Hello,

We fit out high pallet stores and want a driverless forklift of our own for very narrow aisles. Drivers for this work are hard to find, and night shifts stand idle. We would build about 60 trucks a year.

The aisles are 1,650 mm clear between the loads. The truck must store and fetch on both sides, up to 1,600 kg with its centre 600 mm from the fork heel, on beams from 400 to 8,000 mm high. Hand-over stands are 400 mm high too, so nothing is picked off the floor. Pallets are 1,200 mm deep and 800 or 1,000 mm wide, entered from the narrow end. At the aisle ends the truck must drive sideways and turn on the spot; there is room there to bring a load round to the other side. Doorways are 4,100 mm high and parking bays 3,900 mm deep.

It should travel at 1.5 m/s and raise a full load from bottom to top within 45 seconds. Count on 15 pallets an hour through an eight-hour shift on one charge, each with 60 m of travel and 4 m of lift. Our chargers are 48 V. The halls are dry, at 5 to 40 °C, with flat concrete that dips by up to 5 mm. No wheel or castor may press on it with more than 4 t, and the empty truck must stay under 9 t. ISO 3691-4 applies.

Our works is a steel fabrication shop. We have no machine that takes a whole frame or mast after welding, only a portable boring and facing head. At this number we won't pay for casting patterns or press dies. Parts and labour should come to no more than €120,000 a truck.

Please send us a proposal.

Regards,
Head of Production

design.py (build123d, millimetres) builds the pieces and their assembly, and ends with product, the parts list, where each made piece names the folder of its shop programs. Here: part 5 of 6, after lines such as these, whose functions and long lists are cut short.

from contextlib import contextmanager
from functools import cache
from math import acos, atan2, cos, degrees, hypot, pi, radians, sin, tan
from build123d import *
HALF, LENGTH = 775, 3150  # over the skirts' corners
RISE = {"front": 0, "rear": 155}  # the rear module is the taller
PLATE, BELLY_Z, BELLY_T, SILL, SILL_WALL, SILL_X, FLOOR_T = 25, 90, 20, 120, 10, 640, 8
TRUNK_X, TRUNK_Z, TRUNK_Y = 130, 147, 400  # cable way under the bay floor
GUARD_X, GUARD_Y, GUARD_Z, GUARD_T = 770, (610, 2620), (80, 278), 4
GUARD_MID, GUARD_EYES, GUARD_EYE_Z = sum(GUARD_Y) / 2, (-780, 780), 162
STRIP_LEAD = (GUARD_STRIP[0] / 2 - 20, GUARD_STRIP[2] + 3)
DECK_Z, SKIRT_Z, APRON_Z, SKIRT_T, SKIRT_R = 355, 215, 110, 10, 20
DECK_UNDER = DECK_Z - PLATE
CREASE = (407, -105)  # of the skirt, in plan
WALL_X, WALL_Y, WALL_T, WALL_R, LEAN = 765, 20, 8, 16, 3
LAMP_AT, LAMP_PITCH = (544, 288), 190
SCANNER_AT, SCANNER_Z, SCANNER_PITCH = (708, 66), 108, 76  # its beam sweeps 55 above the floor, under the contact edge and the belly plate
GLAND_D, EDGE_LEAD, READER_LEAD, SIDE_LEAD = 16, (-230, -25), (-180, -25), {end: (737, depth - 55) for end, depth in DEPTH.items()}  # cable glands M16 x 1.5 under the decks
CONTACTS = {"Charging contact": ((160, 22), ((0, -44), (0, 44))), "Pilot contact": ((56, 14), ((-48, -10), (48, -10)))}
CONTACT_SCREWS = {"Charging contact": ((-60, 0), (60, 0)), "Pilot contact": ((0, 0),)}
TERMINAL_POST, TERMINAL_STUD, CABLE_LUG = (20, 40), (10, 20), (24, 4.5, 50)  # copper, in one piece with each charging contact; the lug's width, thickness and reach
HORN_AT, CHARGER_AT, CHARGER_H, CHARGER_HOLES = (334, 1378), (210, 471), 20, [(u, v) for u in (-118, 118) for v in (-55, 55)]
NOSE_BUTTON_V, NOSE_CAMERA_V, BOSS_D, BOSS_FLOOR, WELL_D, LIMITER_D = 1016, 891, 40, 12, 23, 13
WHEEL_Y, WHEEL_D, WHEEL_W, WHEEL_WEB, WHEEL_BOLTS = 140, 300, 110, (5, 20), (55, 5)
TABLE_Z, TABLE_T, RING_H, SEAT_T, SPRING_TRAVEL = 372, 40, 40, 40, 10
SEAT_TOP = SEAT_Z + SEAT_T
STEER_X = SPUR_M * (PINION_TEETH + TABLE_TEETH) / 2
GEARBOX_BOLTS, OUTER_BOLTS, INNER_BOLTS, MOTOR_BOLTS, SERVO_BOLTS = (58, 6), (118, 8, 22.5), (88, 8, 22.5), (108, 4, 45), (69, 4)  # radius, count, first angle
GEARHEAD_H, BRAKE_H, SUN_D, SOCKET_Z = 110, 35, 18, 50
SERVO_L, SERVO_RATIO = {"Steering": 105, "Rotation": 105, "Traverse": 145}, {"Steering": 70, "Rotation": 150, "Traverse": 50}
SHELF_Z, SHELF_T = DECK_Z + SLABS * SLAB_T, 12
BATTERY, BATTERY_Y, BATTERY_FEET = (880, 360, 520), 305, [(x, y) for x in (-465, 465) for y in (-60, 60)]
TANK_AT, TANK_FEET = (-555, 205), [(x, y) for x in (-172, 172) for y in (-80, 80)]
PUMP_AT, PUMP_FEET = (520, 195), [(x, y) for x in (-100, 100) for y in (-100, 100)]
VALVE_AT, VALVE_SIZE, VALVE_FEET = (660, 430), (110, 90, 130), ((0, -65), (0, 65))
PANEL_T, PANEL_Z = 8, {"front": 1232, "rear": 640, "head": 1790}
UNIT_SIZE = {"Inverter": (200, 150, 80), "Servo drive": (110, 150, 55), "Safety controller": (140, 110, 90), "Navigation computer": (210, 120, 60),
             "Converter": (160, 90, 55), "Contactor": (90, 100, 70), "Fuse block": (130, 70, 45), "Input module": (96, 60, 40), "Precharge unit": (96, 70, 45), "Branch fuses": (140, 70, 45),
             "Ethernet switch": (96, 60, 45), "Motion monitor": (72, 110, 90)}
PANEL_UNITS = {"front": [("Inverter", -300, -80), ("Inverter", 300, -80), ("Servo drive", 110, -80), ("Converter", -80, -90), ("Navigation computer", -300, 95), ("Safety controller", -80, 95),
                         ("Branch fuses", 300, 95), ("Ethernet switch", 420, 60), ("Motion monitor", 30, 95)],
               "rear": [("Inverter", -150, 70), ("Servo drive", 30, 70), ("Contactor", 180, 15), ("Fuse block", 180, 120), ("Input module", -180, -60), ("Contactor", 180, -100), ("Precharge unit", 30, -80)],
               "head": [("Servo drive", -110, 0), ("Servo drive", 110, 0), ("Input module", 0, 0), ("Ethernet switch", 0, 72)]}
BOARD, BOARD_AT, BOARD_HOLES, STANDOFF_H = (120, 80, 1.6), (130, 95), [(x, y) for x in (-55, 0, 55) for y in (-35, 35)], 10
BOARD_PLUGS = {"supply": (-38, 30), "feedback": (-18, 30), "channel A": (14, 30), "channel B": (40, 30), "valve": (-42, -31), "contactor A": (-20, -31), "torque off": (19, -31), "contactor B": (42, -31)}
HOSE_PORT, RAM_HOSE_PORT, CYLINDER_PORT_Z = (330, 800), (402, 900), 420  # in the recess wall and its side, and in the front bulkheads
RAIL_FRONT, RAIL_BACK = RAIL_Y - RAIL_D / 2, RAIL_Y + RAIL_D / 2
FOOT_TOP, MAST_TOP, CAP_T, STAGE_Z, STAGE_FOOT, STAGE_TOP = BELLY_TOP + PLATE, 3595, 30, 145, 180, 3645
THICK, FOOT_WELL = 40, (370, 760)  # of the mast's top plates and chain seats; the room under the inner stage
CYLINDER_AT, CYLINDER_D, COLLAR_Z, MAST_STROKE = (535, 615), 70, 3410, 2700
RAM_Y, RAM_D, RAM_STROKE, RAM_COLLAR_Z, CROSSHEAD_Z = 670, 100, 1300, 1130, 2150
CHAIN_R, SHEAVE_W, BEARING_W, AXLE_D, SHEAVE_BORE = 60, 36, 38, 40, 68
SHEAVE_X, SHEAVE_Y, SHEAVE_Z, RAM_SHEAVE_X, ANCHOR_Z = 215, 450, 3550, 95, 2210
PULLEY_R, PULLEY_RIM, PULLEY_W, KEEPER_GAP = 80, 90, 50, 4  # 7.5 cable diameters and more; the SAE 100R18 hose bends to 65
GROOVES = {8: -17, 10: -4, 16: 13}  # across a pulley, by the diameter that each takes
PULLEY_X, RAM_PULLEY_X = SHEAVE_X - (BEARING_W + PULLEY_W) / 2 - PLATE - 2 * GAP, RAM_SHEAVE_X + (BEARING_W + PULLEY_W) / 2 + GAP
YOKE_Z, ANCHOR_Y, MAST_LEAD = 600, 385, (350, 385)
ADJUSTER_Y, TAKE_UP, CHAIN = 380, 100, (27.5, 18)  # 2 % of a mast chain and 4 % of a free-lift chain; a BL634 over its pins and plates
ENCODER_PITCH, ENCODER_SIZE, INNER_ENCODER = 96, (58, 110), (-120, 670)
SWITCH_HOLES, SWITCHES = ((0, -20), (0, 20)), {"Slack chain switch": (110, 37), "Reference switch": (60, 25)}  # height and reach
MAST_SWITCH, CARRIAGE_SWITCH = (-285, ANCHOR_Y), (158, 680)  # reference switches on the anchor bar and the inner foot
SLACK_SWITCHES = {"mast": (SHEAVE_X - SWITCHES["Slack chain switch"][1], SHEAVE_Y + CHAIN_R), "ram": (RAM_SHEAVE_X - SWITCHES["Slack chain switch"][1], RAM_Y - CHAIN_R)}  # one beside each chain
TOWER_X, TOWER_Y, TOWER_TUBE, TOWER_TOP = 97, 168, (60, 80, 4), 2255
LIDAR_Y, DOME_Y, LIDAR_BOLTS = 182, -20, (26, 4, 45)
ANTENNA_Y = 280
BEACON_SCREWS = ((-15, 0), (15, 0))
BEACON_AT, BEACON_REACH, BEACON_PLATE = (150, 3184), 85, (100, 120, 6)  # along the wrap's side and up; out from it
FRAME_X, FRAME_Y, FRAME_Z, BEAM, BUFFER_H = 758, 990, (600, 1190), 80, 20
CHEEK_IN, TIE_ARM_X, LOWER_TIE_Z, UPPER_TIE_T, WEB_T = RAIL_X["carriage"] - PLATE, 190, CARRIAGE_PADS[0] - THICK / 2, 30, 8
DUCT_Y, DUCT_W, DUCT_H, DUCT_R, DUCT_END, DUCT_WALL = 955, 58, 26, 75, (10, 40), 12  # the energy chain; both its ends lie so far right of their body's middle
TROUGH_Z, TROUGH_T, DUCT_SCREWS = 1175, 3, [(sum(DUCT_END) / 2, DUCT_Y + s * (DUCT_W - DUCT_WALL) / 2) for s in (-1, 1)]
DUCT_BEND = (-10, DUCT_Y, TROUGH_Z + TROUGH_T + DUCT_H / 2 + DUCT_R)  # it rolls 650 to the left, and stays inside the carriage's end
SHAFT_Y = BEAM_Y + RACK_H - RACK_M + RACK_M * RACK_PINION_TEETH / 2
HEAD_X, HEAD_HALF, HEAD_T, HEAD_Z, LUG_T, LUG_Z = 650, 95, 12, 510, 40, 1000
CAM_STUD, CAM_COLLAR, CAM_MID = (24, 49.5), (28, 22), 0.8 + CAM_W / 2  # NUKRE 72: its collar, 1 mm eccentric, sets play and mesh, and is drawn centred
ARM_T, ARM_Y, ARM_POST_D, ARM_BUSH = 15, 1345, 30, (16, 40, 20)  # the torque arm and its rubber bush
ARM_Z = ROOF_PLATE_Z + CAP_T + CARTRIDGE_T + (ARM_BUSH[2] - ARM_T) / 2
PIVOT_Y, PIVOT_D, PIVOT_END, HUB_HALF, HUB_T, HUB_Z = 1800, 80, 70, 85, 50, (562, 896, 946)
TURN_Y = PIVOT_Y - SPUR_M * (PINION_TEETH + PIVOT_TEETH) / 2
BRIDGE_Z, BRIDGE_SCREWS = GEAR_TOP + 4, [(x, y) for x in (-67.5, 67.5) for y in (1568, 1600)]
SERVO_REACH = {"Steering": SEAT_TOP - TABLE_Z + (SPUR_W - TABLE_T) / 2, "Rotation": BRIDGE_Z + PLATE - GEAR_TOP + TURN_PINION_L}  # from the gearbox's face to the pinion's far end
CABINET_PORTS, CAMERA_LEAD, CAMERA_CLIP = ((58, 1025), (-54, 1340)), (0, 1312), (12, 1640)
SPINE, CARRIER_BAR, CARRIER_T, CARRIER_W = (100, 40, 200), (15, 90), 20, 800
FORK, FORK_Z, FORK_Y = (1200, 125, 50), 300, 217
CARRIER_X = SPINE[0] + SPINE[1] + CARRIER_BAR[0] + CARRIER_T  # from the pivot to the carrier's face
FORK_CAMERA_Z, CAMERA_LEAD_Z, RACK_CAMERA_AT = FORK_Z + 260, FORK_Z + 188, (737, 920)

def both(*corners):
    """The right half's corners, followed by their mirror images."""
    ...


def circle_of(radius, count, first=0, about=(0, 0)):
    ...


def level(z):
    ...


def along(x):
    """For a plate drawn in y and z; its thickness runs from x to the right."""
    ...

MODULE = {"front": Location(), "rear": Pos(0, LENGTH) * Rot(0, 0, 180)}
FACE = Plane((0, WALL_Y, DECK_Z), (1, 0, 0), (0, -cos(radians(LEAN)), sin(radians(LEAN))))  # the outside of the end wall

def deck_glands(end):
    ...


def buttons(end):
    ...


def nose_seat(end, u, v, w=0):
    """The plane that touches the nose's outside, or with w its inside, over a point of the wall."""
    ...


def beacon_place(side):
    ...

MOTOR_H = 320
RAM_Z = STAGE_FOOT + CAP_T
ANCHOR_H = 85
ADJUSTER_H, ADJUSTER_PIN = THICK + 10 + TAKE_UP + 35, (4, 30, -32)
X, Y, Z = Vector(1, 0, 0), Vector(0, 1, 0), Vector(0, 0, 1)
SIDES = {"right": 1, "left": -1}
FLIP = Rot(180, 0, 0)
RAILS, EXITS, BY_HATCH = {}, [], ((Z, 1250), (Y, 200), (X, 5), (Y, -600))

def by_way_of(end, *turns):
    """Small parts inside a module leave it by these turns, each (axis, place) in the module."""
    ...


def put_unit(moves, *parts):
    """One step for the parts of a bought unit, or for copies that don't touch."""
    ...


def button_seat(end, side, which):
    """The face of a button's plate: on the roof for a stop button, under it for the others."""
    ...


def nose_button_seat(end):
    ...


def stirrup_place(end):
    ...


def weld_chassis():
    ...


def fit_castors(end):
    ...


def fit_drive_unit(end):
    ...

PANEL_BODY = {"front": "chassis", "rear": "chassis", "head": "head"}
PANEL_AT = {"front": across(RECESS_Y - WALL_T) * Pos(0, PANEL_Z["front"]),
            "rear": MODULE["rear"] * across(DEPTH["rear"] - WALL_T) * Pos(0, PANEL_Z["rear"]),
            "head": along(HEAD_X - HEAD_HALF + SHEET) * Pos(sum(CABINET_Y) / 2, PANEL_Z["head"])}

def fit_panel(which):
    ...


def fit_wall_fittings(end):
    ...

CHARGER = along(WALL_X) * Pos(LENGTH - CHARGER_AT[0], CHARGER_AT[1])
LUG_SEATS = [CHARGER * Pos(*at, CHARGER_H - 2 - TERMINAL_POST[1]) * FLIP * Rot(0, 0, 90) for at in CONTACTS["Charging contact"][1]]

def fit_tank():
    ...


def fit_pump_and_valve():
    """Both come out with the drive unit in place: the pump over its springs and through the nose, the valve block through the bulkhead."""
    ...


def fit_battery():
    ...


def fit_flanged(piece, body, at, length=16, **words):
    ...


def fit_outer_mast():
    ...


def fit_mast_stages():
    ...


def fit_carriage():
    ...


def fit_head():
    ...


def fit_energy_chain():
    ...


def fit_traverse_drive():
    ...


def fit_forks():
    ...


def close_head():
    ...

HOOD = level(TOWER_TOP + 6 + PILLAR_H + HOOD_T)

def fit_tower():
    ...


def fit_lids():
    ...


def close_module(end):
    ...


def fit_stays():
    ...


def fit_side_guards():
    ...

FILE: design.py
def assemble():
    weld_chassis()
    for end in MODULE:
        put_unit(-40 * Z, *(("Cable gland", "chassis", MODULE[end] * Pos(x, y, DECK_UNDER) * FLIP) for x, y in deck_glands(end)))
        fit_castors(end)
        with by_way_of(end, (Y, 60), (Z, -150)):
            fit_flanged("Floor guide sensor", "chassis", stirrup_place(end) * level(6), 12, lock="stainless A4, thread lock")
        fit_wall_fittings(end)
    with by_way_of("front", *BY_HATCH):
        fit_tank()
        fit_drive_unit("front")
        fit_pump_and_valve()
        fit_panel("front")
    with by_way_of("rear", *BY_HATCH):
        fit_panel("rear")
        fit_drive_unit("rear")
    fit_battery()
    fit_outer_mast()
    fit_mast_stages()
    fit_carriage()
    fit_head()
    fit_energy_chain()
    fit_traverse_drive()
    fit_forks()
    close_head()
    fit_tower()
    fit_lids()
    fit_stays()
    for end in MODULE:
        close_module(end)
    fit_side_guards()


# ================================================================ Chains, hoses and cables
LEAD, PLUS, POWER, HOSE, PIPE = "black rubber", "#b3261e plastic", "#e06a10 plastic", "black rubber", "zinc steel"


def cable(d, finish, *way, bend_radius=None):
    """Along corners that are rounded to four diameters; a name among them is the body that holds what follows."""
    body, corners = "chassis", []
    for item in way:
        if isinstance(item, str):
            body = item
        elif not corners or (Vector(item) - corners[-1][1]).length > 1:
            corners.append((body, Vector(item)))
    legs = [b[1] - a[1] for a, b in zip(corners, corners[1:])]
    through = [(corners[0][0], corners[0][1], legs[0])]
    room = [leg.length * (0.49 if 0 < k < len(legs) - 1 else 0.95) for k, leg in enumerate(legs)]
    for k, ((body, at), before, after) in enumerate(zip(corners[1:], legs, legs[1:])):
        r = min(bend_radius or 4 * d, *room[k:k + 2])
        through += [(body, at - before.normalized() * r, before), (body, at + after.normalized() * r, after)]
    through.append((*corners[-1], legs[-1]))
    return {"d": d, "finish": finish, "through": [[body, tuple(at), tuple(leg.normalized())] for body, at, leg in through]}


def terminal(which, k, pin=None, u=0, out=60):
    """The start of a cable at a panel's unit: on power stud pin, or u along its signal row; then straight out."""
    unit, x, y = PANEL_UNITS[which][k]
    w, h, d = UNIT_SIZE[unit]
    x, y = (x + u, y + h / 2 - 17) if pin is None else (x + pin * (w / 2 - 26) / 2, y + 18 - h / 2)
    return [(PANEL_AT[which] * Pos(x, y, PANEL_T + z)).position for z in (d, 80 + out)]


def board_terminal(which):
    u, v = BOARD_PLUGS[which]
    return [(PANEL_AT["front"] * Pos(BOARD_AT[0] + u, BOARD_AT[1] + v, PANEL_T + z)).position for z in (STANDOFF_H + BOARD[2], 115)]


def inside(end, *points):
    return [(MODULE[end] * Pos(*p)).position for p in points]


def tail(seat):
    """Into the back of a panel device."""
    return [(seat * level(z)).position for z in (-75, -42)]


def over_mast(x, r=PULLEY_R):
    """From the recess up through the anchor bar, over the middle stage's sheave or pulley, and down to the inner stage."""
    return ["middle stage", (x, SHEAVE_Y - r, SHEAVE_Z + r), (x, SHEAVE_Y + r, SHEAVE_Z + r), "inner stage"]


def over_ram(x, r=PULLEY_R):
    return ["ram", (x, RAM_Y - r, CROSSHEAD_Z + r), (x, RAM_Y + r, CROSSHEAD_Z + r), "carriage"]


STAGE_TURN_Z = 450  # where hose and cables turn into the inner stage: still 400 under the pulleys at full lift


def up_the_mast(side, groove, start):
    """From a terminal on the front panel to the inner stage."""
    x, port, y, z = side * (PULLEY_X - GROOVES[groove]), side * (HOSE_PORT[0] - 30 - GROOVES[groove]), SHEAVE_Y - PULLEY_R, HOSE_PORT[1] + 40 - GROOVES[groove]
    return [*start, (port, start[1].Y, 1000), (port, start[1].Y, z), (port, y, z), (x, y, z), (x, y, ANCHOR_Z + 100), *over_mast(x), (x, SHEAVE_Y + PULLEY_R, STAGE_TURN_Z)]


def through_energy_chain(across_by, inward, finish_at):
    """From behind the mast into the chain's fixed end, round its bend, and up into the head's cabinet."""
    (x, y, z), r = DUCT_BEND, DUCT_R - inward
    y, port_x, port_y = y + across_by, HEAD_X + CABINET_PORTS[0][0] + 2 - across_by / 2, CABINET_PORTS[0][1] + inward - abs(across_by) / 2
    return [(220, 880, z), (220, y, z), (140, y, z - r), "energy chain", (x - r, y, z - r), (x - r, y, z + r),
            "head", (port_x, y, z + r), (port_x, port_y, z + r), (port_x, port_y, finish_at[1].Z), *finish_at[::-1]]


def lift_runs():
    for s in SIDES.values():  # leaf chains BL634, 95 kN each, drawn as cords
        x = s * SHEAVE_X
        yield cable(CHAIN[1], BLACK, (x, ADJUSTER_Y, ANCHOR_Z + ADJUSTER_H), *over_mast(x, CHAIN_R), (x, SHEAVE_Y + CHAIN_R, RAM_Z + ANCHOR_H), bend_radius=CHAIN_R)
        x = s * RAM_SHEAVE_X
        yield cable(CHAIN[1], BLACK, "inner stage", (x, RAM_Y - CHAIN_R, RAM_COLLAR_Z + THICK + ANCHOR_H), *over_ram(x, CHAIN_R), (x, RAM_Y + CHAIN_R, YOKE_Z + ADJUSTER_H), bend_radius=CHAIN_R)
        x, y, z = DUCT_BEND[0], DUCT_Y + s * (DUCT_W - DUCT_H) / 2, DUCT_BEND[2]
        for body, end, height in (("carriage", DUCT_END[0], z - DUCT_R), ("head", HEAD_X + DUCT_END[0], z + DUCT_R)):  # the energy chain's straight runs, drawn as cords
            yield cable(DUCT_H - 1, "black plastic", body, (end, y, height), "energy chain", (x, y, height))
    yield cable(1, "steel", (0, ANCHOR_Y, ANCHOR_Z + THICK + ENCODER_SIZE[1]), "middle stage", (0, ANCHOR_Y, STAGE_TOP))  # the height encoders' wires run out to 3,985 and 2,880
    x, y = INNER_ENCODER[0], INNER_ENCODER[1] + 28
    yield cable(1, "steel", "inner stage", (x, y, RAM_Z + ENCODER_SIZE[1]), "carriage", (x, y, YOKE_Z))
    front, back = RAM_Y - PULLEY_R, RAM_Y + PULLEY_R
    for s, groove, d, finish, lane, start, end in ((1, 10, 8, PLUS, (-10, 0), terminal("front", 2, 2), terminal("head", 0, 2, out=50)), (1, 8, 8, LEAD, (10, 0), terminal("front", 2, -2), terminal("head", 0, -2, out=50)),
                                                   (-1, 10, 10, LEAD, (0, 0), terminal("front", 4, u=-60), terminal("head", 2, u=-20, out=65)), (1, 16, 6, LEAD, (5.5, -6.5), terminal("front", 7, u=18), terminal("head", 3, u=-18, out=55))):
        x = s * (RAM_PULLEY_X - GROOVES[groove])
        yield cable(d, finish, *up_the_mast(s, groove, start), (x, front + 30, STAGE_TURN_Z), (x, front, 950), *over_ram(x), (x, back, YOKE_Z + 60), (x, 880, YOKE_Z + 60), (x, 880, DUCT_BEND[2]),
                    *through_energy_chain(*lane, end), bend_radius=PULLEY_R)
    for s in SIDES.values():
        (x, z), y = RACK_CAMERA_AT, FRAME_Y + PLATE + 10
        yield cable(5, LEAD, "carriage", (s * (x - 19), y, z), (s * 110, y, z), (s * 110, 880, z), (s * 110, 880, DUCT_BEND[2]), *through_energy_chain(5 * s, 6, terminal("head", 3, u=6 * s, out=45)), bend_radius=DUCT_R)


def hydraulic_runs():
    """What stands still, but for the suction hose, is steel pipe, bent to three diameters or more."""
    (tx, ty), (px, py), (vx, vy), (cx, cy), z = TANK_AT, PUMP_AT, VALVE_AT, CYLINDER_AT, CYLINDER_PORT_Z
    (w, d, h), barrel = VALVE_SIZE, cy - CYLINDER_D / 2
    top = DECK_Z + h
    yield cable(28, HOSE, (tx + 150, ty + 86, DECK_Z + 40), (-290, ty + 86, DECK_Z + 40), (-170, 310, 455), (170, 310, 455), (310, 300, z), (410, py + 35, z), (px - 55, py + 35, z))  # suction, from the bottom: full lift takes 22 of the 30 litres
    yield cable(18, PIPE, (px + 55, py, z), (vx - 20, py, z), (vx - 20, vy - d / 2, z))  # pressure
    yield cable(20, PIPE, (vx + 35, vy - 22, top), (vx + 35, vy - 22, 1000), (vx + 35, 275, 1000), (-280, 275, 1000), (tx + 70, ty, 1000), (tx + 70, ty, DECK_Z + 540))  # return
    yield cable(16, PIPE, (vx - w / 2, vy + 20, z), (cx + 5, vy + 20, z), (cx + 5, barrel, z))
    yield cable(16, PIPE, (vx + 35, vy + 22, top), (vx + 35, vy + 22, 1030), (vx + 35, 305, 1030), (-vx, 305, 1030), (-vx, vy + 20, 1030), (-vx, vy + 20, z), (-cx - 5, vy + 20, z), (-cx - 5, barrel, z))
    x, front, back = GROOVES[16] - PULLEY_X, SHEAVE_Y - PULLEY_R, SHEAVE_Y + PULLEY_R
    yield cable(16, HOSE, (vx - 20, RAM_HOSE_PORT[0], top), (vx - 20, *RAM_HOSE_PORT), (100, *RAM_HOSE_PORT), (x, front, RAM_HOSE_PORT[1]), (x, front, ANCHOR_Z + 100),
                *over_mast(x), (x, back, STAGE_TURN_Z), (0, back, STAGE_TURN_Z), (0, RAM_Y - RAM_D / 2, STAGE_TURN_Z), bend_radius=PULLEY_R)  # thermoplastic mast hose SAE 100R18, DN 10, 210 bar


def trunk(x, z):
    """From the rear module under the bay floor and the mast, and in through the recess wall at height z."""
    side_x = x / abs(x) * HOSE_PORT[0]
    return [(x, LENGTH - TRUNK_Y, 470), (x, LENGTH - TRUNK_Y, TRUNK_Z), (x, TRUNK_Y - 12, TRUNK_Z), (x, TRUNK_Y - 12, z), (side_x, TRUNK_Y - 12, z), (side_x, 150, z), (side_x, 150, 1000)]


def supply_runs():
    pole = lambda x: inside("rear", (x, BATTERY_Y - BATTERY[1] / 2 - 14, SHELF_Z + SHELF_T + 40), (x, 100, 920), (x, 345, 920))
    yield cable(20, PLUS, *pole(40), *terminal("rear", 3, -2)[::-1])
    yield cable(20, LEAD, *pole(-40), *terminal("rear", 0, -2)[::-1])
    for source, target in (((3, 2), (2, 2)), ((2, -2), (5, 2)), ((5, -2), (0, 2))):  # fuse, both contactors, rear traction controller
        yield cable(20, PLUS, *terminal("rear", *source), *terminal("rear", *target)[::-1])
    for pin in (-2, 2):  # precharge, across the second contactor
        yield cable(6, PLUS, *terminal("rear", 5, pin, out=25 + 4 * pin), *terminal("rear", 6, pin, out=25 + 4 * pin)[::-1])
    for k in (2, 5, 6):  # mirror contacts, and the precharge relay's coil
        yield cable(5, LEAD, *terminal("rear", k, u=-15, out=20), *terminal("rear", 4, u=4 * k, out=20)[::-1])
    yield cable(20, PLUS, *terminal("rear", 5, -2), *trunk(-TRUNK_X - 30, 740), *terminal("front", 0, 2, out=90)[::-1])
    yield cable(20, LEAD, *terminal("rear", 0, -2), *trunk(TRUNK_X + 30, 740), *terminal("front", 1, -2, out=90)[::-1])
    yield cable(10, LEAD, *terminal("rear", 4, 2, out=20), *trunk(TRUNK_X - 25, 775), *terminal("front", 5, u=40, out=90)[::-1])  # CAN, 24 V and both stop loops
    for k, which, x in ((2, "contactor A", 20), (5, "contactor B", 35)):  # their coils
        yield cable(7, LEAD, *terminal("rear", k, u=10, out=30), *trunk(x - TRUNK_X, 750 + x), *board_terminal(which)[::-1])
    yield cable(8, PLUS, *terminal("rear", 3, out=45), *trunk(-TRUNK_X, 800), *terminal("front", 3, 2)[::-1])  # control supply
    yield cable(8, LEAD, *terminal("front", 3, -2, out=35), *terminal("front", 0, -2, out=35)[::-1])
    yield cable(10, LEAD, *terminal("front", 3, out=35), *terminal("front", 6, -2, out=35)[::-1])  # 24 V to the branch fuses, 2 x 4 mm2
    for k, u in ((0, -65), (1, 0), (2, 0)):
        yield cable(5, LEAD, *board_terminal("torque off"), *terminal("front", k, u=u, out=35)[::-1])
    yield cable(10, PLUS, *terminal("rear", 5, -2, out=30), *terminal("rear", 3, u=-30, out=30)[::-1])  # the servos' fuse, after the contactors
    yield cable(10, PLUS, *terminal("rear", 3, u=30, out=38), *terminal("rear", 1, 2, out=38)[::-1])
    yield cable(10, PLUS, *terminal("rear", 3, u=30, out=55), *trunk(TRUNK_X, 800), *terminal("front", 2, 2, out=75)[::-1])
    for which, source, drive, pin, finish in (("front", 1, 2, -2, LEAD), ("rear", 0, 1, -2, LEAD), ("head", 0, 1, -2, LEAD), ("head", 0, 1, 2, PLUS)):
        yield cable(10, finish, PANEL_BODY[which], *terminal(which, source, pin, out=30 + 4 * pin), *terminal(which, drive, pin, out=30 + 4 * pin)[::-1])
    for pin, finish in ((2, PLUS), (-2, LEAD)):
        yield cable(20, finish, *terminal("front", 0, pin, out=85 + 10 * pin), *terminal("front", 1, pin, out=85 + 10 * pin)[::-1])
        lug, pilot = LUG_SEATS[pin > 0] * level(8.6), CHARGER * Pos(*CONTACTS["Pilot contact"][1][pin > 0])
        for d, colour, z, start, turn in ((14, finish, 1037 + 4 * pin, lug * Pos(0, CABLE_LUG[2]), lug * Pos(0, 120 - 5 * pin)), (4, LEAD, 1037 + 11 * pin, pilot * level(CHARGER_H - 9), pilot * level(-42))):
            x, y, _ = turn.position
            yield cable(d, colour, start.position, turn.position, (x, y, z), *inside("rear", (-x, 110, z), (-60, 110, z)))
    for k, u, target in ((6, 30, terminal("front", 4, 2)), (6, 0, terminal("front", 5, -2)), (6, -30, board_terminal("supply")), (5, 25, board_terminal("channel A")), (5, 10, board_terminal("channel B")), (5, 33, board_terminal("feedback")),
                         (4, 60, terminal("front", 5, u=-45)), (4, 30, terminal("front", 0, u=-40)), (0, 60, terminal("front", 2, u=-20)), (2, 20, terminal("front", 1, u=-60)),
                         (6, 40, terminal("front", 7, -2)), (7, -18, terminal("front", 4, u=45)), (5, -15, terminal("front", 8, -2))):
        yield cable(6, LEAD, *terminal("front", k, u=u, out=45), *target[::-1])
    for which, source in (("rear", 4), ("head", 2)):
        for k in (0, 1):
            yield cable(6, LEAD, PANEL_BODY[which], *terminal(which, source, -2, out=25), *terminal(which, k, u=25, out=25)[::-1])
    yield cable(6, LEAD, "head", *terminal("head", 2, 2, out=25), *terminal("head", 3, 2, out=25)[::-1])  # 24 V to the head's Ethernet switch


def motor_runs():
    for end, inverter, drive in (("front", 0, 2), ("rear", 0, 1)):
        for pin in (-1, 0, 1):
            start = terminal(end, inverter, pin)
            yield cable(11, POWER, *start, *inside(end, (-190 + 15 * pin, 200, 860), (-190 + 15 * pin, 35, 760 + 16 * pin), (-45, 35, 760 + 16 * pin)))
        for u, z, r in ((10, MOTOR_H + 30, 80), (30, MOTOR_H + 78, 29)):  # brake and encoder
            yield cable(6, LEAD, *terminal(end, inverter, u=u, out=80), *inside(end, (-140, WHEEL_Y, SEAT_TOP + z), (-r, WHEEL_Y, SEAT_TOP + z)))
        for u, d, finish in ((-24, 9, POWER), (24, 6, LEAD)):
            x, z = STEER_X + u, SEAT_TOP + GEARHEAD_H + SOCKET_Z
            yield cable(d, finish, *terminal(end, drive, u=u / 2), *inside(end, (x, 180, 830), (x, 30, 830), (x, 30, z), (x, WHEEL_Y - 66, z)))
        for k, (x, z) in enumerate(((29, SEAT_TOP + MOTOR_H + 78), (STEER_X + 43, SEAT_TOP + GEARHEAD_H + SERVO_L["Steering"] + 20))):  # each encoder's safe channels, by a lead of their own
            way = trunk(TRUNK_X - 46 + 8 * k, 757 + 8 * k)[::-1] + inside(end, (46 - TRUNK_X - 8 * k, 280, 560), (x + 40, 280, z)) if end == "rear" else [(x + 40, 100, 950)]
            yield cable(6, LEAD, *terminal("front", 8, u=7 * k + (4 if end == "rear" else -11), out=70), *way, *inside(end, (x + 40, WHEEL_Y, z), (x, WHEEL_Y, z)))
    for pin in (-1, 0, 1):
        yield cable(14, POWER, *terminal("front", 1, pin), (400, PUMP_AT[1] + 25 * pin, 960), (400, PUMP_AT[1] + 25 * pin, DECK_Z + 500))
    yield cable(6, LEAD, *terminal("front", 1, u=60), (*PUMP_AT, 1100), (*PUMP_AT, DECK_Z + 550))
    for x, start in ((VALVE_AT[0] - 32, board_terminal("valve")), (VALVE_AT[0] + 32, terminal("front", 1, u=30))):  # the holding valve; the lowering valve and the pressure sensor
        yield cable(6, LEAD, *start, (x, start[1].Y, start[1].Z), (x, VALVE_AT[1] + 85, start[1].Z), (x, VALVE_AT[1] + 85, DECK_Z + VALVE_SIZE[2] - 11))
    gland = (HEAD_X + CABINET_PORTS[1][0], CABINET_PORTS[1][1])
    for u, d, finish in ((-24, 9, POWER), (24, 6, LEAD)):
        x, z = HEAD_X + u, ARM_Z + ARM_T + GEARHEAD_H + SOCKET_Z
        yield cable(d, finish, "head", *terminal("head", 0, u=u / 2, out=20), (x, 1060, 1800), (x, 1060, z), (x, SHAFT_Y - 66, z))
        z = BRIDGE_Z + PLATE + GEARHEAD_H + SOCKET_Z
        yield cable(d, finish, "head", *terminal("head", 1, u=u / 2, out=20), (HEAD_X + 15, gland[1] + u / 2, 1680), (gland[0] + u / 3, gland[1], 1600), (gland[0] + u / 3, gland[1], 1325), (gland[0] + u / 3, 1430, 1325), (x, 1500, 1325), (x, 1560, z), (x, TURN_Y - 66, z))
    camera = HEAD_X - SPINE[0] - SPINE[1]
    yield cable(4, LEAD, "head", *terminal("head", 2, u=15, out=35), (gland[0], gland[1] - 8, 1650))  # the forks' sensors leave the camera's hybrid lead in the cabinet
    yield cable(6, LEAD, "head", *terminal("head", 3, u=18, out=35), (HEAD_X + 30, gland[1] - 8, 1690), (gland[0], gland[1] - 8, 1650), (gland[0], gland[1] - 8, 1340), (*gland, 1300), (*gland, 950), (HEAD_X, CAMERA_LEAD[1], 720),
                (HEAD_X, CAMERA_LEAD[1], 465), (HEAD_X, 1380, 465), (HEAD_X, 1500, HEAD_Z - 4.5), (HEAD_X, CAMERA_CLIP[1] + 35, HEAD_Z - 4.5), (HEAD_X, PIVOT_Y - 60, CAMERA_LEAD_Z),
                "forks", (HEAD_X, PIVOT_Y, CAMERA_LEAD_Z), (camera - 20, PIVOT_Y, CAMERA_LEAD_Z), (camera - 20, PIVOT_Y, FORK_CAMERA_Z - 25))  # it bends on the pivot's axis
    for s in SIDES.values():  # the sensor forks' leads go on through the camera's
        yield cable(5, LEAD, "forks", (camera - 12, PIVOT_Y + s * 38, FORK_CAMERA_Z + 14), (camera - 12, PIVOT_Y + s * FORK_Y, FORK_CAMERA_Z + 14), (HEAD_X - CARRIER_X, PIVOT_Y + s * FORK_Y, FORK_CAMERA_Z + 14))


def sensor_runs():
    for end, unit in (("front", 5), ("rear", 4)):
        face = MODULE[end] * FACE.location
        ends = [inside(end, (*EDGE_LEAD, 800), (*EDGE_LEAD, 98), (EDGE_LEAD[0], CREASE[1], 98)),
                inside(end, (*READER_LEAD, 800), (*READER_LEAD, 220), (-120, -75, 220), (0, -75, 220), (0, -75, 65)),
                tail(nose_button_seat(end))]
        way = trunk(TRUNK_X - 13, 788)[::-1] + inside(end, (-140, 300, 560), (-140, 74, 920)) if end == "rear" else [(300, 60, 1250)]
        yield cable(6, LEAD, *terminal("front", 7, u=6 if end == "rear" else -6, out=80), *way, *tail(face * nose_seat(end, 0, NOSE_CAMERA_V + RISE[end]).location))
        for s in SIDES.values():
            ends.append([*inside(end, (s * LAMP_AT[0], 72, 900)), (face * Pos(s * LAMP_AT[0] + 25, LAMP_AT[1] + 82.5, -WALL_T - 14)).position])
            ends.append(inside(end, (s * SCANNER_AT[0], 72, 915), (s * SCANNER_AT[0], SCANNER_AT[1], 500), (s * SCANNER_AT[0], SCANNER_AT[1], SCANNER_Z)))
            x, y = s * SIDE_LEAD[end][0], SIDE_LEAD[end][1]
            eye = (MODULE[end] * Pos(0, GUARD_MID)).position.Y + GUARD_EYES[0]
            ends.append(inside(end, (s * 700, 80, 925), (x + 12 * s, 110, 900), (x + 12 * s, y, 900), (x, y, 500), (x, y, GUARD_EYE_Z), (x, eye - 82.5, GUARD_EYE_Z)))
            if end == "front":  # the contact strip's pair shares the side sensor's lead
                y, z = GUARD_MID - STRIP_LEAD[0], STRIP_LEAD[1]
                yield cable(4, LEAD, (x, eye - 82.5, GUARD_EYE_Z - 15), (x, y, GUARD_EYE_Z - 15), (x, y, z), (s * GUARD_X, y, z))
        for s, which in buttons(end):
            way = tail(button_seat(end, s, which))
            if which == "key":
                yield cable(5, LEAD, *inside(end, (-40, 110, SHELF_Z + SHELF_T + 100), (-40, 110, 1150), (-660, 110, 1150)), *way)
            else:
                ends.append([*inside(end, (s * 660, 74, 935), (s * 660, 90, 1050)), *way])
        if end == "front":
            ends.append([(680, 76, 945), (680, 150, HORN_AT[1]), *tail(along(WALL_X) * Pos(*HORN_AT))])
        for k, way in enumerate(ends):
            x = 5 * k - 260
            yield cable(5, LEAD, *terminal(end, unit, u=3.2 * k - 23, out=100), *inside(end, (x, 140, 930), (x, 74, 920)), *way)
    for s, y, z, u in ((1, LIDAR_Y, 0, 0), (-1, DOME_Y, 0, -30), (1, ANTENNA_Y, -42, 15)):
        start = terminal("front", 4, u=u)
        yield cable(7, LEAD, *start, (start[1].X, TOWER_Y, 1450), (s * TOWER_X, TOWER_Y, 1450), (s * TOWER_X, TOWER_Y, TOWER_TOP + 60), (0, y, TOWER_TOP + 60), (HOOD * Pos(0, y, z)).position)
    for s in SIDES.values():
        x, y, at = s * MAST_LEAD[0], MAST_LEAD[1] - 4, beacon_place(s)
        yield cable(5, LEAD, *terminal("front", 5, 2 * s), (x, 215, 1040), (x, 215, 885), (x, y, 885), (x, y, BEACON_AT[1]), *((at * level(z)).position for z in (-45, BEACON_REACH)))


def height_runs():
    """Each lift's encoder and reference switch, and each chain's slack switch, to the safety controller."""
    top, (u, v), (tall, _), (short, _) = ANCHOR_Z + THICK, MAST_SWITCH, *SWITCHES.values()
    x, y = -MAST_LEAD[0], MAST_LEAD[1] + 4
    for k, way in enumerate(([(x, ANCHOR_Y + 20, top + 100), (-38, ANCHOR_Y + 20, top + 100)], [(x, y, top + short + 35), (u, v, top + short + 35), (u, v, top + short)])):
        yield cable(5, LEAD, *terminal("front", 5, u=-30 - 4 * k), (x, 205, 1040), (x, 205, 825 + 8 * k), (x, y, 825 + 8 * k), (x, y, top + 30), *way)
    (x, y), z = INNER_ENCODER, RAM_Z + ENCODER_SIZE[1]
    way = up_the_mast(-1, 8, terminal("front", 5, u=-42))
    yield cable(8, LEAD, *way, (x - 15, y, STAGE_TURN_Z), (x - 15, y, z), bend_radius=PULLEY_R)  # the inner stage's switches share it from the encoder on
    start, behind, over = ("inner stage", (x + 15, y - 20, z), (x + 15, y - 20, z + 70)), RAIL_FRONT + 6, z + 70
    yield cable(5, LEAD, *start, (x + 15, behind, over), (CARRIAGE_SWITCH[0], behind, over), (*CARRIAGE_SWITCH, over), (*CARRIAGE_SWITCH, RAM_Z + short))
    for u, v in both(SLACK_SWITCHES["mast"]):
        yield cable(5, LEAD, *start, (x + 15, v, over), (u, v, over), (u, v, RAM_Z + tall))
    for u, v in both(SLACK_SWITCHES["ram"]):
        side, high = 15 - TIE_ARM_X, RAM_COLLAR_Z + THICK + tall
        yield cable(5, LEAD, *start, (side, behind, over), (side, behind, high + 50), (u, behind, high + 50), (u, v, high + 50), (u, v, high))


def cables():
    return [*lift_runs(), *hydraulic_runs(), *supply_runs(), *motor_runs(), *sensor_runs(), *height_runs()]


# ================================================================ Pieces
S355, S235, DC01, C45, CRMO, BRONZE = "structural steel S355", "mild steel S235", "steel DC01", "steel C45", "alloy steel 42CrMo4", "phosphor bronze"
WEAR_STEEL = "wear steel 450 HB"
CHARCOAL, ORANGE, BLACK, ZINC, TYRE = "#43464b paint", "#ee8c05 paint", "blackened steel", "zinc steel", "#34363a rubber"
CASTOR = "twin swivel castor 200 x 90, polyurethane, 3,850 kg"
GEARBOX = "helical bevel wheel gearbox 24:1, oil filled, taper roller bearings"
SLEWING = "sealed four-point ball slewing bearing 146 x 260 x 40"
TRACTION = "AC traction motor 48 V 5 kW 20 N m 2,400 rpm, with 40 N m spring brake and two-channel safety encoder, PL d"
STEERING = "servo motor 48 V 750 W 2.4 N m with planetary gearbox 70:1 and two-channel absolute safety encoder, PL d"
ROTATION = "servo motor 48 V 1 kW 3.2 N m with planetary gearbox 150:1, size 140, 7 N m brake and absolute encoder"
TRAVERSING = "servo motor 48 V 1.5 kW 4.8 N m with hollow-shaft planetary gearbox 50:1, 8 N m brake and absolute encoder"
MAST_CYLINDER = "hydraulic cylinder, bore 60, rod 50, stroke 2700, 210 bar, with burst valve"
RAM = "hydraulic cylinder, bore 85, rod 60, stroke 1300, 210 bar, with burst valve"
MAST_ROLLER = "mast roller bearing 50 x 123.2 x 37"
ENERGY_CHAIN = "energy chain 58 x 26, bend radius 75, 920 long, with end brackets and strain relief"
SHEAVE_BEARING = "sealed cylindrical roller bearing SL04 5008, 40 x 68 x 38"
SHAFT_ROLLER_BEARING = "sealed spherical roller bearing BS2-2210-2RS, 50 x 90 x 28"
PIVOT_ROLLER_BEARING = "sealed spherical roller bearing BS2-2216-2RS, 80 x 140 x 40"
TRACK_ROLLER = "stud-type track roller bearing NUKRE 72 with eccentric collar, 72 x 29, M24 x 1.5"
FORK_ARM = "forged sensor fork arm ISO 2328 2A, 1200 x 125 x 50, with latch pin, tip sensor and pallet sensor 24 V"
CHARGING = "charging contact plate 48 V 200 A with M10 copper terminals and two pilot contacts"

HINGE, CAM_LOCK = "cabinet hinge 52 mm, 180 degrees", "quarter-turn cam lock 22 mm with detent, in a 30 x 116 escutcheon"
PITCH = {3: 0.5, 6: 1, 8: 1.25, 10: 1.5, 12: 1.75, 16: 2, 20: 2.5, 24: 3}


def tapped(d, mouth, floor, points=((0, 0),), pitch=None):
    return [{"male": False, "d": d, "pitch": pitch or PITCH[d], "from": [x, y, mouth], "to": [x, y, floor]} for x, y in points]


def stud(d, tip, root=0, pitch=None):
    return [{"male": True, "d": d, "pitch": pitch or PITCH[d], "from": [0, 0, root], "to": [0, 0, tip]}]


PIECES = {
    "Belly plate": {"folder": "belly_plate", "material": S355, "finish": CHARCOAL},
    "Sill": {"folder": "sill", "material": S355, "finish": CHARCOAL},
    "Guard stud": {"folder": "guard_stud", "material": S235, "finish": CHARCOAL},
    "Lifting lug": {"folder": "lifting_lug", "material": S355, "finish": CHARCOAL},
    "Floor rib": {"folder": "floor_rib", "material": S355, "finish": CHARCOAL},
    "Front cross wall": {"folder": "front_cross_wall", "material": S355, "finish": CHARCOAL},
    "Rear cross wall": {"folder": "rear_cross_wall", "material": S355, "finish": CHARCOAL},
    "Bay floor": {"folder": "bay_floor", "material": S355, "finish": CHARCOAL},
    "Keel": {"folder": "keel", "material": S355, "finish": CHARCOAL},
    "Sill knee": {"folder": "sill_knee", "material": S355, "finish": CHARCOAL},
    "Front deck": {"folder": "front_deck", "material": S355, "finish": CHARCOAL},
    "Castor pad": {"folder": "castor_pad", "material": S355, "finish": CHARCOAL},
    "Scanner bracket": {"folder": "scanner_bracket", "material": S235, "finish": CHARCOAL},
    "Front skirt": {"folder": "front_skirt", "material": S235, "finish": CHARCOAL},
    "Reader stirrup": {"folder": "reader_stirrup", "material": "stainless steel 304", "finish": CHARCOAL},
    "Front wall": {"folder": "front_wall", "material": S235, "finish": CHARCOAL},
    "Front roof": {"folder": "front_roof", "material": S235, "finish": CHARCOAL},
    "Pillar": {"folder": "pillar", "material": S235, "finish": CHARCOAL},
    "Button plate": {"folder": "button_plate", "material": S235, "finish": CHARCOAL},
    "Stay gusset": {"folder": "stay_gusset", "material": S235, "finish": CHARCOAL},
    "Recess wall": {"folder": "recess_wall", "material": S235, "finish": CHARCOAL},
    "Front bulkhead": {"folder": "front_bulkhead", "material": S235, "finish": CHARCOAL},
    "Stay beam": {"folder": "stay_beam", "material": S355, "finish": CHARCOAL},
    "Stay seat": {"folder": "stay_seat", "material": S355, "finish": CHARCOAL},
    "Rear deck": {"folder": "rear_deck", "material": S355, "finish": CHARCOAL},
    "Counterweight base": {"folder": "counterweight_base", "material": S235, "finish": CHARCOAL},
    "Rear skirt": {"folder": "rear_skirt", "material": S235, "finish": CHARCOAL},
    "Rear wall": {"folder": "rear_wall", "material": S235, "finish": CHARCOAL},
    "Rear roof": {"folder": "rear_roof", "material": S235, "finish": CHARCOAL},
    "Rear bulkhead": {"folder": "rear_bulkhead", "material": S235, "finish": CHARCOAL},
    "Bay ledge": {"folder": "bay_ledge", "material": S235, "finish": CHARCOAL},
    "Upper lens": {"folder": "upper_lens", "material": "acrylic", "finish": "white plastic"},
    "Lower lens": {"folder": "lower_lens", "material": "acrylic", "finish": "white plastic"},
    "Lamp trim": {"folder": "lamp_trim", "material": DC01, "finish": ORANGE},
    "Rating plate": {"folder": "rating_plate", "material": "aluminium 5052-H32", "finish": "aluminium"},
    "Castor shim": {"folder": "castor_shim", "material": DC01, "finish": ZINC},
    "Spring post": {"folder": "spring_post", "material": CRMO, "finish": "chrome"},
    "Post washer": {"folder": "post_washer", "material": S355, "finish": ZINC},
    "Turntable": {"folder": "turntable", "material": CRMO, "finish": BLACK},
    "Drive seat": {"folder": "drive_seat", "material": S355, "finish": CHARCOAL},
    "Centring ring": {"folder": "centring_ring", "material": C45, "finish": BLACK},
    "Steering stop": {"folder": "steering_stop", "material": C45, "finish": BLACK},
    "Guide sleeve": {"folder": "guide_sleeve", "material": C45, "finish": BLACK},
    "Servo pinion": {"folder": "servo_pinion", "material": CRMO, "finish": BLACK},
    "End washer": {"folder": "end_washer", "material": S355, "finish": ZINC},
    "Seat spring": {"folder": "seat_spring", "material": "spring steel", "finish": BLACK},
    "Spring cap": {"folder": "spring_cap", "material": C45, "finish": BLACK},
    "Front panel": {"folder": "front_panel", "material": "aluminium 5052-H32", "finish": "aluminium"},
    "Stop relay board": {"folder": "stop_relay_board", "material": "FR4", "finish": "green plastic"},
    "Counterweight slab": {"folder": "counterweight_slab", "material": S235, "finish": CHARCOAL},
    "Rear panel": {"folder": "rear_panel", "material": "aluminium 5052-H32", "finish": "aluminium"},
    "Battery shelf": {"folder": "battery_shelf", "material": S235, "finish": CHARCOAL},
    "Battery door": {"folder": "battery_door", "material": S235, "finish": CHARCOAL},
    "Valve cover": {"folder": "valve_cover", "material": S235, "finish": CHARCOAL},
    "Mast foot": {"folder": "mast_foot", "material": S355, "finish": CHARCOAL},
    "Outer rail": {"folder": "outer_rail", "material": S355, "finish": CHARCOAL},
    "Outer column": {"folder": "outer_column", "material": S355, "finish": CHARCOAL},
    "Lower rib": {"folder": "lower_rib", "material": S355, "finish": CHARCOAL},
    "Lower wrap": {"folder": "lower_wrap", "material": S355, "finish": CHARCOAL},
    "Anchor bar": {"folder": "anchor_bar", "material": S355, "finish": CHARCOAL},
    "Upper rib": {"folder": "upper_rib", "material": S355, "finish": CHARCOAL},
    "Upper wrap": {"folder": "upper_wrap", "material": S355, "finish": CHARCOAL},
    "Cap beam": {"folder": "cap_beam", "material": S355, "finish": CHARCOAL},
    "Mast cap": {"folder": "mast_cap", "material": S355, "finish": CHARCOAL},
    "Cap lug": {"folder": "cap_lug", "material": S355, "finish": CHARCOAL},
    "Roller lug": {"folder": "roller_lug", "material": S355, "finish": CHARCOAL},
    "Cylinder collar": {"folder": "cylinder_collar", "material": S355, "finish": CHARCOAL},
    "Beacon plate": {"folder": "beacon_plate", "material": S235, "finish": CHARCOAL},
    "Beacon bracket": {"folder": "beacon_bracket", "material": S235, "finish": CHARCOAL},
    "Stay pad": {"folder": "stay_pad", "material": S355, "finish": CHARCOAL},
    "Stay lug": {"folder": "stay_lug", "material": S355, "finish": CHARCOAL},
    "Inner foot": {"folder": "inner_foot", "material": S355, "finish": CHARCOAL},
    "Stage rail": {"folder": "stage_rail", "material": S355, "finish": CHARCOAL},
    "Lower ladder": {"folder": "lower_ladder", "material": S355, "finish": CHARCOAL},
    "Upper ladder": {"folder": "upper_ladder", "material": S355, "finish": CHARCOAL},
    "Ram collar": {"folder": "ram_collar", "material": S355, "finish": CHARCOAL},
    "Stub axle": {"folder": "stub_axle", "material": S355, "finish": CHARCOAL},
    "Pad shim": {"folder": "pad_shim", "material": DC01, "finish": ZINC},
    "Side pad": {"folder": "side_pad", "material": "acetal (POM)", "finish": "black plastic"},
    "Top pad": {"folder": "top_pad", "material": "acetal (POM)", "finish": "black plastic"},
    "Middle head": {"folder": "middle_head", "material": S355, "finish": CHARCOAL},
    "Tie cover": {"folder": "tie_cover", "material": S355, "finish": CHARCOAL},
    "Middle column": {"folder": "middle_column", "material": S355, "finish": CHARCOAL},
    "Middle foot": {"folder": "middle_foot", "material": S355, "finish": CHARCOAL},
    "Middle tie": {"folder": "middle_tie", "material": S355, "finish": CHARCOAL},
    "Sheave lug": {"folder": "sheave_lug", "material": S355, "finish": CHARCOAL},
    "Chain sheave": {"folder": "chain_sheave", "material": C45, "finish": BLACK},
    "Sheave pin": {"folder": "sheave_pin", "material": C45, "finish": BLACK},
    "Hose pulley": {"folder": "hose_pulley", "material": "acetal (POM)", "finish": "black plastic"},
    "Pulley keeper": {"folder": "pulley_keeper", "material": S235, "finish": CHARCOAL},
    "Carriage frame": {"folder": "carriage_frame", "material": S355, "finish": CHARCOAL},
    "Traverse beam": {"folder": "traverse_beam", "material": S355, "finish": CHARCOAL},
    "Traverse track": {"folder": "traverse_track", "material": WEAR_STEEL, "finish": CHARCOAL},
    "Wear strip": {"folder": "wear_strip", "material": WEAR_STEEL, "finish": "steel"},
    "Carriage cheek": {"folder": "carriage_cheek", "material": S355, "finish": CHARCOAL},
    "Chain yoke": {"folder": "chain_yoke", "material": S355, "finish": CHARCOAL},
    "Lower carriage tie": {"folder": "lower_carriage_tie", "material": S355, "finish": CHARCOAL},
    "Carriage web": {"folder": "carriage_web", "material": S355, "finish": CHARCOAL},
    "Upper carriage tie": {"folder": "upper_carriage_tie", "material": S355, "finish": CHARCOAL},
    "Chain trough": {"folder": "chain_trough", "material": S235, "finish": CHARCOAL},
    "Rack": {"folder": "rack", "material": CRMO, "finish": "steel"},
    "Crosshead": {"folder": "crosshead", "material": CRMO, "finish": BLACK},
    "Inner head": {"folder": "inner_head", "material": S355, "finish": CHARCOAL},
    "Head floor": {"folder": "head_floor", "material": S355, "finish": CHARCOAL},
    "Head toe": {"folder": "head_toe", "material": S355, "finish": CHARCOAL},
    "Head end wall": {"folder": "head_end_wall", "material": S355, "finish": CHARCOAL},
    "Head lug": {"folder": "head_lug", "material": S355, "finish": CHARCOAL},
    "Head cross wall": {"folder": "head_cross_wall", "material": S355, "finish": CHARCOAL},
    "Bridge post": {"folder": "bridge_post", "material": S355, "finish": CHARCOAL},
    "Head side": {"folder": "head_side", "material": S355, "finish": CHARCOAL},
    "Head base": {"folder": "head_base", "material": S355, "finish": CHARCOAL},
    "Stop lug": {"folder": "stop_lug", "material": S355, "finish": CHARCOAL},
    "Head roof": {"folder": "head_roof", "material": S355, "finish": CHARCOAL},
    "Arm post": {"folder": "arm_post", "material": S355, "finish": CHARCOAL},
    "Chain bracket": {"folder": "chain_bracket", "material": S355, "finish": CHARCOAL},
    "Cabinet ledge": {"folder": "cabinet_ledge", "material": S355, "finish": CHARCOAL},
    "Wear block": {"folder": "wear_block", "material": BRONZE, "finish": "bronze"},
    "End plate": {"folder": "end_plate", "material": S355, "finish": CHARCOAL},
    "Pinion shaft": {"folder": "pinion_shaft", "material": CRMO, "finish": BLACK},
    "Rack pinion": {"folder": "rack_pinion", "material": CRMO, "finish": BLACK},
    "Pinion spacer": {"folder": "pinion_spacer", "material": C45, "finish": BLACK},
    "Bearing cartridge": {"folder": "bearing_cartridge", "material": C45, "finish": BLACK},
    "Torque arm": {"folder": "torque_arm", "material": S355, "finish": CHARCOAL},
    "Pivot spacer": {"folder": "pivot_spacer", "material": S355, "finish": ZINC},
    "Service cover": {"folder": "service_cover", "material": DC01, "finish": CHARCOAL},
    "Bearing cover": {"folder": "bearing_cover", "material": DC01, "finish": CHARCOAL},
    "Carrier spine": {"folder": "carrier_spine", "material": S355, "finish": CHARCOAL},
    "Lower hub": {"folder": "lower_hub", "material": S355, "finish": CHARCOAL},
    "Upper hub": {"folder": "upper_hub", "material": S355, "finish": CHARCOAL},
    "Pivot shroud": {"folder": "pivot_shroud", "material": S355, "finish": CHARCOAL},
    "Pivot cover": {"folder": "pivot_cover", "material": DC01, "finish": CHARCOAL},
    "Carrier bar": {"folder": "carrier_bar", "material": S355, "finish": CHARCOAL},
    "Carrier plate": {"folder": "carrier_plate", "material": S355, "finish": CHARCOAL},
    "Pivot shaft": {"folder": "pivot_shaft", "material": CRMO, "finish": BLACK},
    "Pivot gear": {"folder": "pivot_gear", "material": CRMO, "finish": BLACK},
    "Rotation pinion": {"folder": "rotation_pinion", "material": CRMO, "finish": BLACK},
    "Pivot washer": {"folder": "pivot_washer", "material": S355, "finish": ZINC},
    "Motor bridge": {"folder": "motor_bridge", "material": S355, "finish": CHARCOAL},
    "Cabinet shell": {"folder": "cabinet_shell", "material": DC01, "finish": CHARCOAL},
    "Hinge strip": {"folder": "hinge_strip", "material": S235, "finish": CHARCOAL},
    "Cabinet back": {"folder": "cabinet_back", "material": DC01, "finish": CHARCOAL},
    "Head panel": {"folder": "head_panel", "material": "aluminium 5052-H32", "finish": "aluminium"},
    "Cabinet door": {"folder": "cabinet_door", "material": DC01, "finish": CHARCOAL},
    "Cowl band": {"folder": "cowl_band", "material": DC01, "finish": ORANGE},
    "Cowl side": {"folder": "cowl_side", "material": DC01, "finish": ORANGE},
    "Tower foot": {"folder": "tower_foot", "material": S235, "finish": CHARCOAL},
    "Tower post": {"folder": "tower_post", "material": S235, "finish": CHARCOAL},
    "Tower top": {"folder": "tower_top", "material": S235, "finish": CHARCOAL},
    "Tower gusset": {"folder": "tower_gusset", "material": S235, "finish": CHARCOAL},
    "Sensor hood": {"folder": "sensor_hood", "material": S235, "finish": CHARCOAL},
    "Front lid": {"folder": "front_lid", "material": DC01, "finish": ORANGE},
    "Rear lid": {"folder": "rear_lid", "material": DC01, "finish": ORANGE},
    "Stay foot": {"folder": "stay_foot", "material": S355, "finish": CHARCOAL},
    "Stay tube": {"folder": "stay_tube", "material": S355, "finish": CHARCOAL},
    "Stay plug": {"folder": "stay_plug", "material": S355, "finish": CHARCOAL},
    "Stay pin": {"folder": "stay_pin", "material": CRMO, "finish": BLACK},
    "Front nose cover": {"folder": "front_nose_cover", "material": "ABS", "finish": ORANGE},
    "Foot boss": {"folder": "foot_boss", "material": "ABS", "finish": "black plastic"},
    "Hip boss": {"folder": "hip_boss", "material": "ABS", "finish": "black plastic"},
    "Nose button plate": {"folder": "nose_button_plate", "material": S235, "finish": "yellow paint"},
    "Rear nose cover": {"folder": "rear_nose_cover", "material": "ABS", "finish": ORANGE},
    "Side guard": {"folder": "side_guard", "material": S235, "finish": CHARCOAL},
    "Mast heel": {"folder": "mast_heel", "material": S355, "finish": CHARCOAL},
    "Cable gland": {"bought": "GLAND M16", "finish": "black plastic"},
    "Castor plate": {"bought": CASTOR, "finish": CHARCOAL, "material": "steel", "grams": 5200},
    "Castor fork": {"bought": CASTOR, "finish": CHARCOAL, "material": "steel", "grams": 10300},
    "Castor wheels": {"bought": CASTOR, "finish": TYRE, "material": "polyurethane", "grams": 18000},
    "Floor guide sensor": {"bought": "magnetic floor marker sensor 24 V 1 W", "finish": "black plastic", "grams": 150},
    "Lamp module": {"bought": "LED lamp module 24 V 5 W", "finish": "aluminium", "grams": 300},
    "Stop button collar": {"bought": "emergency stop legend disc 66 mm", "finish": "yellow plastic", "grams": 6},
    "Emergency stop button": {"bought": "emergency stop button 22 mm, two opening contacts", "finish": "#d81414 plastic", "grams": 60, "threads": stud(22, -22, pitch=1.5)},
    "Panel nut": {"bought": "panel nut M22 x 1.5", "finish": "black plastic", "grams": 4, "threads": tapped(22, 0, -6, pitch=1.5)},
    "Horn": {"bought": "panel sounder 24 V 2 W", "finish": "black plastic", "grams": 60, "threads": stud(22, -22, pitch=1.5)},
    "Key switch": {"bought": "key switch 22 mm 48 V", "finish": "black plastic", "grams": 60, "threads": stud(22, -22, pitch=1.5)},
    "Push button": {"bought": "push button 22 mm 24 V", "finish": "steel", "grams": 35, "threads": stud(22, -22, pitch=1.5)},
    "Charging plate": {"bought": CHARGING, "finish": "#12c23c plastic", "material": "PA6-GF30", "grams": 250},
    "Charging contact": {"bought": CHARGING, "finish": "copper", "material": "copper",
                         "threads": tapped(6, 0, 7, CONTACT_SCREWS["Charging contact"]) + stud(TERMINAL_STUD[0], -TERMINAL_POST[1] - TERMINAL_STUD[1], -TERMINAL_POST[1])},
    "Pilot contact": {"bought": CHARGING, "finish": "copper", "material": "copper", "threads": tapped(6, 0, 7)},
    "Cable lug": {"bought": "tinned copper cable lug 70 mm2 for M10", "finish": "copper", "material": "copper", "grams": 45},
    "Terminal nut": {"bought": "serrated flange nut DIN 6923 M10", "finish": ZINC, "material": "steel", "threads": tapped(10, 0, 10)},
    "Valve block": {"bought": "lift valve block 24 V: check, relief 200 bar, proportional lowering and holding valves, load pressure sensor", "finish": "aluminium", "grams": 5000},
    "Pump unit": {"bought": "gear pump 16 cm3 with AC motor 48 V 12 kW", "finish": "black paint", "grams": 62000},
    "Oil tank": {"bought": "hydraulic tank 30 l with return filter and breather, filled", "finish": "white plastic", "grams": 30000},
    "Traction gearbox case": {"bought": GEARBOX, "finish": "black paint", "material": "cast iron", "grams": 30000, "threads": tapped(12, TABLE_Z, TABLE_Z - 26, circle_of(*GEARBOX_BOLTS))},
    "Traction gearbox hub": {"bought": GEARBOX, "finish": "steel", "material": "steel", "grams": 6000, "threads": tapped(12, WHEEL_WEB[1], 42, circle_of(*WHEEL_BOLTS))},
    "Traction gearbox layshaft": {"bought": GEARBOX, "finish": "steel", "material": "steel", "grams": 2500},
    "Traction gearbox input": {"bought": GEARBOX, "finish": "steel", "material": "steel", "grams": 1300},
    "Drive wheel": {"bought": "polyurethane drive wheel 300 x 110, 2,500 kg", "finish": TYRE, "material": "polyurethane", "grams": 17000},
    "Slewing outer ring": {"bought": SLEWING, "finish": "steel", "material": "steel", "grams": 5000},
    "Slewing inner ring": {"bought": SLEWING, "finish": "steel", "material": "steel", "grams": 4400, "threads": tapped(10, RING_H, RING_H - 22, circle_of(*INNER_BOLTS))},
    "Seat bush": {"bought": "PTFE-lined plain bush ISO 3547, 40 x 44 x 30", "finish": "steel", "material": "steel"},
    "Steering gearbox case": {"bought": STEERING, "finish": "black paint", "grams": 5000},
    "Steering gearbox output": {"bought": STEERING, "finish": "steel", "grams": 2800, "threads": tapped(10, 0.5 - SERVO_REACH["Steering"], 24 - SERVO_REACH["Steering"])},
    "Steering motor stator": {"bought": STEERING, "finish": "black paint", "grams": 3400},
    "Steering motor rotor": {"bought": STEERING, "finish": "steel", "grams": 1700},
    "Steering encoder": {"bought": STEERING, "finish": "black plastic", "grams": 250},
    "Key 10x8x45": {"bought": "parallel key DIN 6885 A 10x8x45", "finish": "steel", "material": C45},
    "Key 10x8x56": {"bought": "parallel key DIN 6885 A 10x8x56", "finish": "steel", "material": C45},
    "Key 12x8x110": {"bought": "parallel key DIN 6885 A 12x8x110", "finish": "steel", "material": C45},
    "Key 18x11x140": {"bought": "parallel key DIN 6885 A 18x11x140", "finish": "steel", "material": C45},
    "Key 20x12x80": {"bought": "parallel key DIN 6885 A 20x12x80", "finish": "steel", "material": C45},
    "Key 22x14x100": {"bought": "parallel key DIN 6885 A 22x14x100", "finish": "steel", "material": C45},
    "Traction motor stator": {"bought": TRACTION, "finish": "aluminium", "grams": 26000},
    "Traction motor rotor": {"bought": TRACTION, "finish": "steel", "grams": 16000},
    "Traction brake": {"bought": TRACTION, "finish": ZINC, "grams": 5000},
    "Traction encoder": {"bought": TRACTION, "finish": "black plastic", "grams": 200},
    "Key 8x7x36": {"bought": "parallel key DIN 6885 A 8x7x36", "finish": "steel", "material": C45},
    "Inverter": {"bought": "AC motor controller 48 V 450 A, CAN, safe torque off", "finish": "black plastic", "grams": 2800},
    "Servo drive": {"bought": "servo drive 48 V 100 A peak, CAN, safe torque off, brake output", "finish": "black plastic", "grams": 900},
    "Converter": {"bought": "DC converter 48 V to 24 V 600 W", "finish": "aluminium", "grams": 1200},
    "Navigation computer": {"bought": "fanless navigation computer 24 V 40 W with inertial unit, CAN, Ethernet and WLAN radio", "finish": "aluminium", "grams": 1900},
    "Safety controller": {"bought": "two-channel safety controller 24 V", "finish": "yellow plastic", "grams": 700},
    "Board standoff": {"bought": "hexagon spacer M3 x 10, male and female", "finish": "brass", "grams": 2, "threads": stud(3, -6) + tapped(3, STANDOFF_H, STANDOFF_H - 7)},
    "Tie rod": {"bought": "ROD M20x620"},
    "Contactor": {"bought": "main contactor 48 V 400 A with mirror contact, coil 24 V", "finish": "black plastic", "grams": 900},
    "Fuse block": {"bought": "fuse block 48 V: 400 A drives, 63 A servos, 20 A control", "finish": "black plastic", "grams": 350},
    "Branch fuses": {"bought": "fuse block 24 V, eight ways of 4 A", "finish": "black plastic", "grams": 250},
    "Input module": {"bought": "two-channel safe input and output module 24 V, CAN", "finish": "black plastic", "grams": 200},
    "Ethernet switch": {"bought": "gigabit Ethernet switch 24 V 6 W, five ports with power over Ethernet", "finish": "black plastic", "grams": 300},
    "Motion monitor": {"bought": "safe speed and angle monitor 24 V 3 W for four encoders, PL d", "finish": "yellow plastic", "grams": 300},
    "Precharge unit": {"bought": "precharge relay and resistor 48 V 10 ohm 50 W, coil 24 V", "finish": "aluminium", "grams": 250},
    "Lock nut M20": {"bought": "ISO7040 M20"},
    "Battery": {"bought": "lithium iron phosphate battery 48 V 350 Ah with management, protection, thermistors and fork pockets", "finish": "black paint", "grams": 350000},
    "Chain anchor": {"bought": "leaf chain anchor bolt M20 for BL634, with lock nut", "finish": ZINC, "material": "steel", "grams": 400, "threads": stud(20, -28)},
    "Chain adjuster": {"bought": "leaf chain adjusting bolt M20 x 190 for BL634", "finish": ZINC, "material": "steel", "grams": 650, "threads": stud(20, ADJUSTER_PIN[2] - 8, ADJUSTER_H - 35)},
    "Adjuster pin": {"bought": "spring pin ISO 8752 4 x 30", "finish": BLACK, "material": "steel", "grams": 2},
    "Draw-wire encoder": {"bought": "two-channel absolute draw-wire encoder 5 m, PL d, CANopen Safety, 24 V", "finish": "black plastic", "grams": 900},
    "Slack chain switch": {"bought": "slack chain safety switch 24 V", "finish": "black plastic", "grams": 160},
    "Reference switch": {"bought": "inductive safety switch 24 V, 15 mm range", "finish": "black plastic", "grams": 80},
    "Mast cylinder barrel": {"bought": MAST_CYLINDER, "finish": CHARCOAL, "material": "steel", "grams": 41000, "threads": stud(24, -24)},
    "Mast cylinder rod": {"bought": MAST_CYLINDER, "finish": "chrome", "material": "steel", "grams": 45000, "threads": tapped(16, STAGE_TOP - FOOT_TOP, STAGE_TOP - FOOT_TOP - 35)},
    "Beacon": {"bought": "LED dome beacon 24 V 3 W", "finish": "white plastic", "grams": 250, "threads": tapped(6, 0, 15, BEACON_SCREWS)},
    "Mast roller inner ring": {"bought": MAST_ROLLER, "finish": "steel", "material": "steel"},
    "Mast roller": {"bought": MAST_ROLLER, "finish": "steel", "material": "steel"},
    "Pad limiter": {"bought": "knurled compression limiter for M12, 18 x 22", "finish": "steel", "material": "steel"},
    "Pad pin": {"bought": "hardened dowel pin with internal thread ISO 8735, 16 m6 x 160", "finish": "steel", "material": "steel"},
    "Free-lift cylinder barrel": {"bought": RAM, "finish": CHARCOAL, "material": "steel", "grams": 40000, "threads": stud(24, -24)},
    "Free-lift cylinder rod": {"bought": RAM, "finish": "chrome", "material": "steel", "grams": 32000, "threads": tapped(16, CROSSHEAD_Z - 22 - RAM_Z, CROSSHEAD_Z - 57 - RAM_Z)},
    "Sheave bearing inner ring": {"bought": SHEAVE_BEARING, "finish": "steel", "material": "steel"},
    "Sheave bearing outer ring": {"bought": SHEAVE_BEARING, "finish": "steel", "material": "steel"},
    "Rubber buffer": {"bought": "rubber buffer 30 x 20 with M8 stud", "finish": "black rubber", "material": "rubber NR", "grams": 30, "threads": stud(8, -10)},
    "Rack dowel": {"bought": "ISO2338 16x40"},
    "Cable clip": {"bought": "rubber-lined P-clip for 6 mm cable", "finish": ZINC, "material": "steel", "grams": 5},
    "Energy chain end": {"bought": ENERGY_CHAIN, "finish": "black plastic", "grams": 40, "threads": tapped(6, 0, 12, DUCT_SCREWS)},
    "Energy chain bend": {"bought": ENERGY_CHAIN, "finish": "black plastic", "grams": 600},
    "Track roller stud": {"bought": TRACK_ROLLER, "finish": "steel", "material": "steel", "threads": stud(CAM_STUD[0], -CAM_STUD[1], 25 - CAM_STUD[1], 1.5)},
    "Track roller": {"bought": TRACK_ROLLER, "finish": "steel", "material": "steel"},
    "Thin nut M24, thread lock": {"bought": "ISO4035 M24x1.5", "finish": BLACK},
    "Shaft bearing inner ring": {"bought": SHAFT_ROLLER_BEARING, "finish": "steel", "material": "steel", "grams": 250},
    "Shaft bearing outer ring": {"bought": SHAFT_ROLLER_BEARING, "finish": "steel", "material": "steel", "grams": 450},
    "Pivot bearing inner ring": {"bought": PIVOT_ROLLER_BEARING, "finish": "steel", "material": "steel", "grams": 900},
    "Pivot bearing outer ring": {"bought": PIVOT_ROLLER_BEARING, "finish": "steel", "material": "steel", "grams": 1500},
    "Traverse gearbox case": {"bought": TRAVERSING, "finish": "black paint", "grams": 5000},
    "Traverse gearbox output": {"bought": TRAVERSING, "finish": "steel", "grams": 2300},
    "Traverse motor stator": {"bought": TRAVERSING, "finish": "black paint", "grams": 5000},
    "Traverse motor rotor": {"bought": TRAVERSING, "finish": "steel", "grams": 2400},
    "Traverse brake": {"bought": TRAVERSING, "finish": "black paint", "grams": 1100},
    "Traverse encoder": {"bought": TRAVERSING, "finish": "black plastic", "grams": 250},
    "Arm bush": {"bought": "rubber-metal bush 16 x 40 x 20", "finish": "black rubber", "material": "steel", "grams": 90},
    "Rotation buffer": {"bought": "rubber buffer 40 x 40 with M8 stud", "finish": "black rubber", "material": "rubber NR", "grams": 80, "threads": stud(8, -10)},
    "Pallet camera": {"bought": "3D pallet camera 24 V 5 W", "finish": "black plastic", "grams": 300},
    "Rack camera": {"bought": "3D rack camera 24 V 5 W, side-looking", "finish": "black plastic", "grams": 300},
    "Rotation gearbox case": {"bought": ROTATION, "finish": "black paint", "grams": 9500},
    "Rotation gearbox output": {"bought": ROTATION, "finish": "steel", "grams": 3400, "threads": tapped(10, 0.5 - SERVO_REACH["Rotation"], 24 - SERVO_REACH["Rotation"])},
    "Rotation motor stator": {"bought": ROTATION, "finish": "black paint", "grams": 3400},
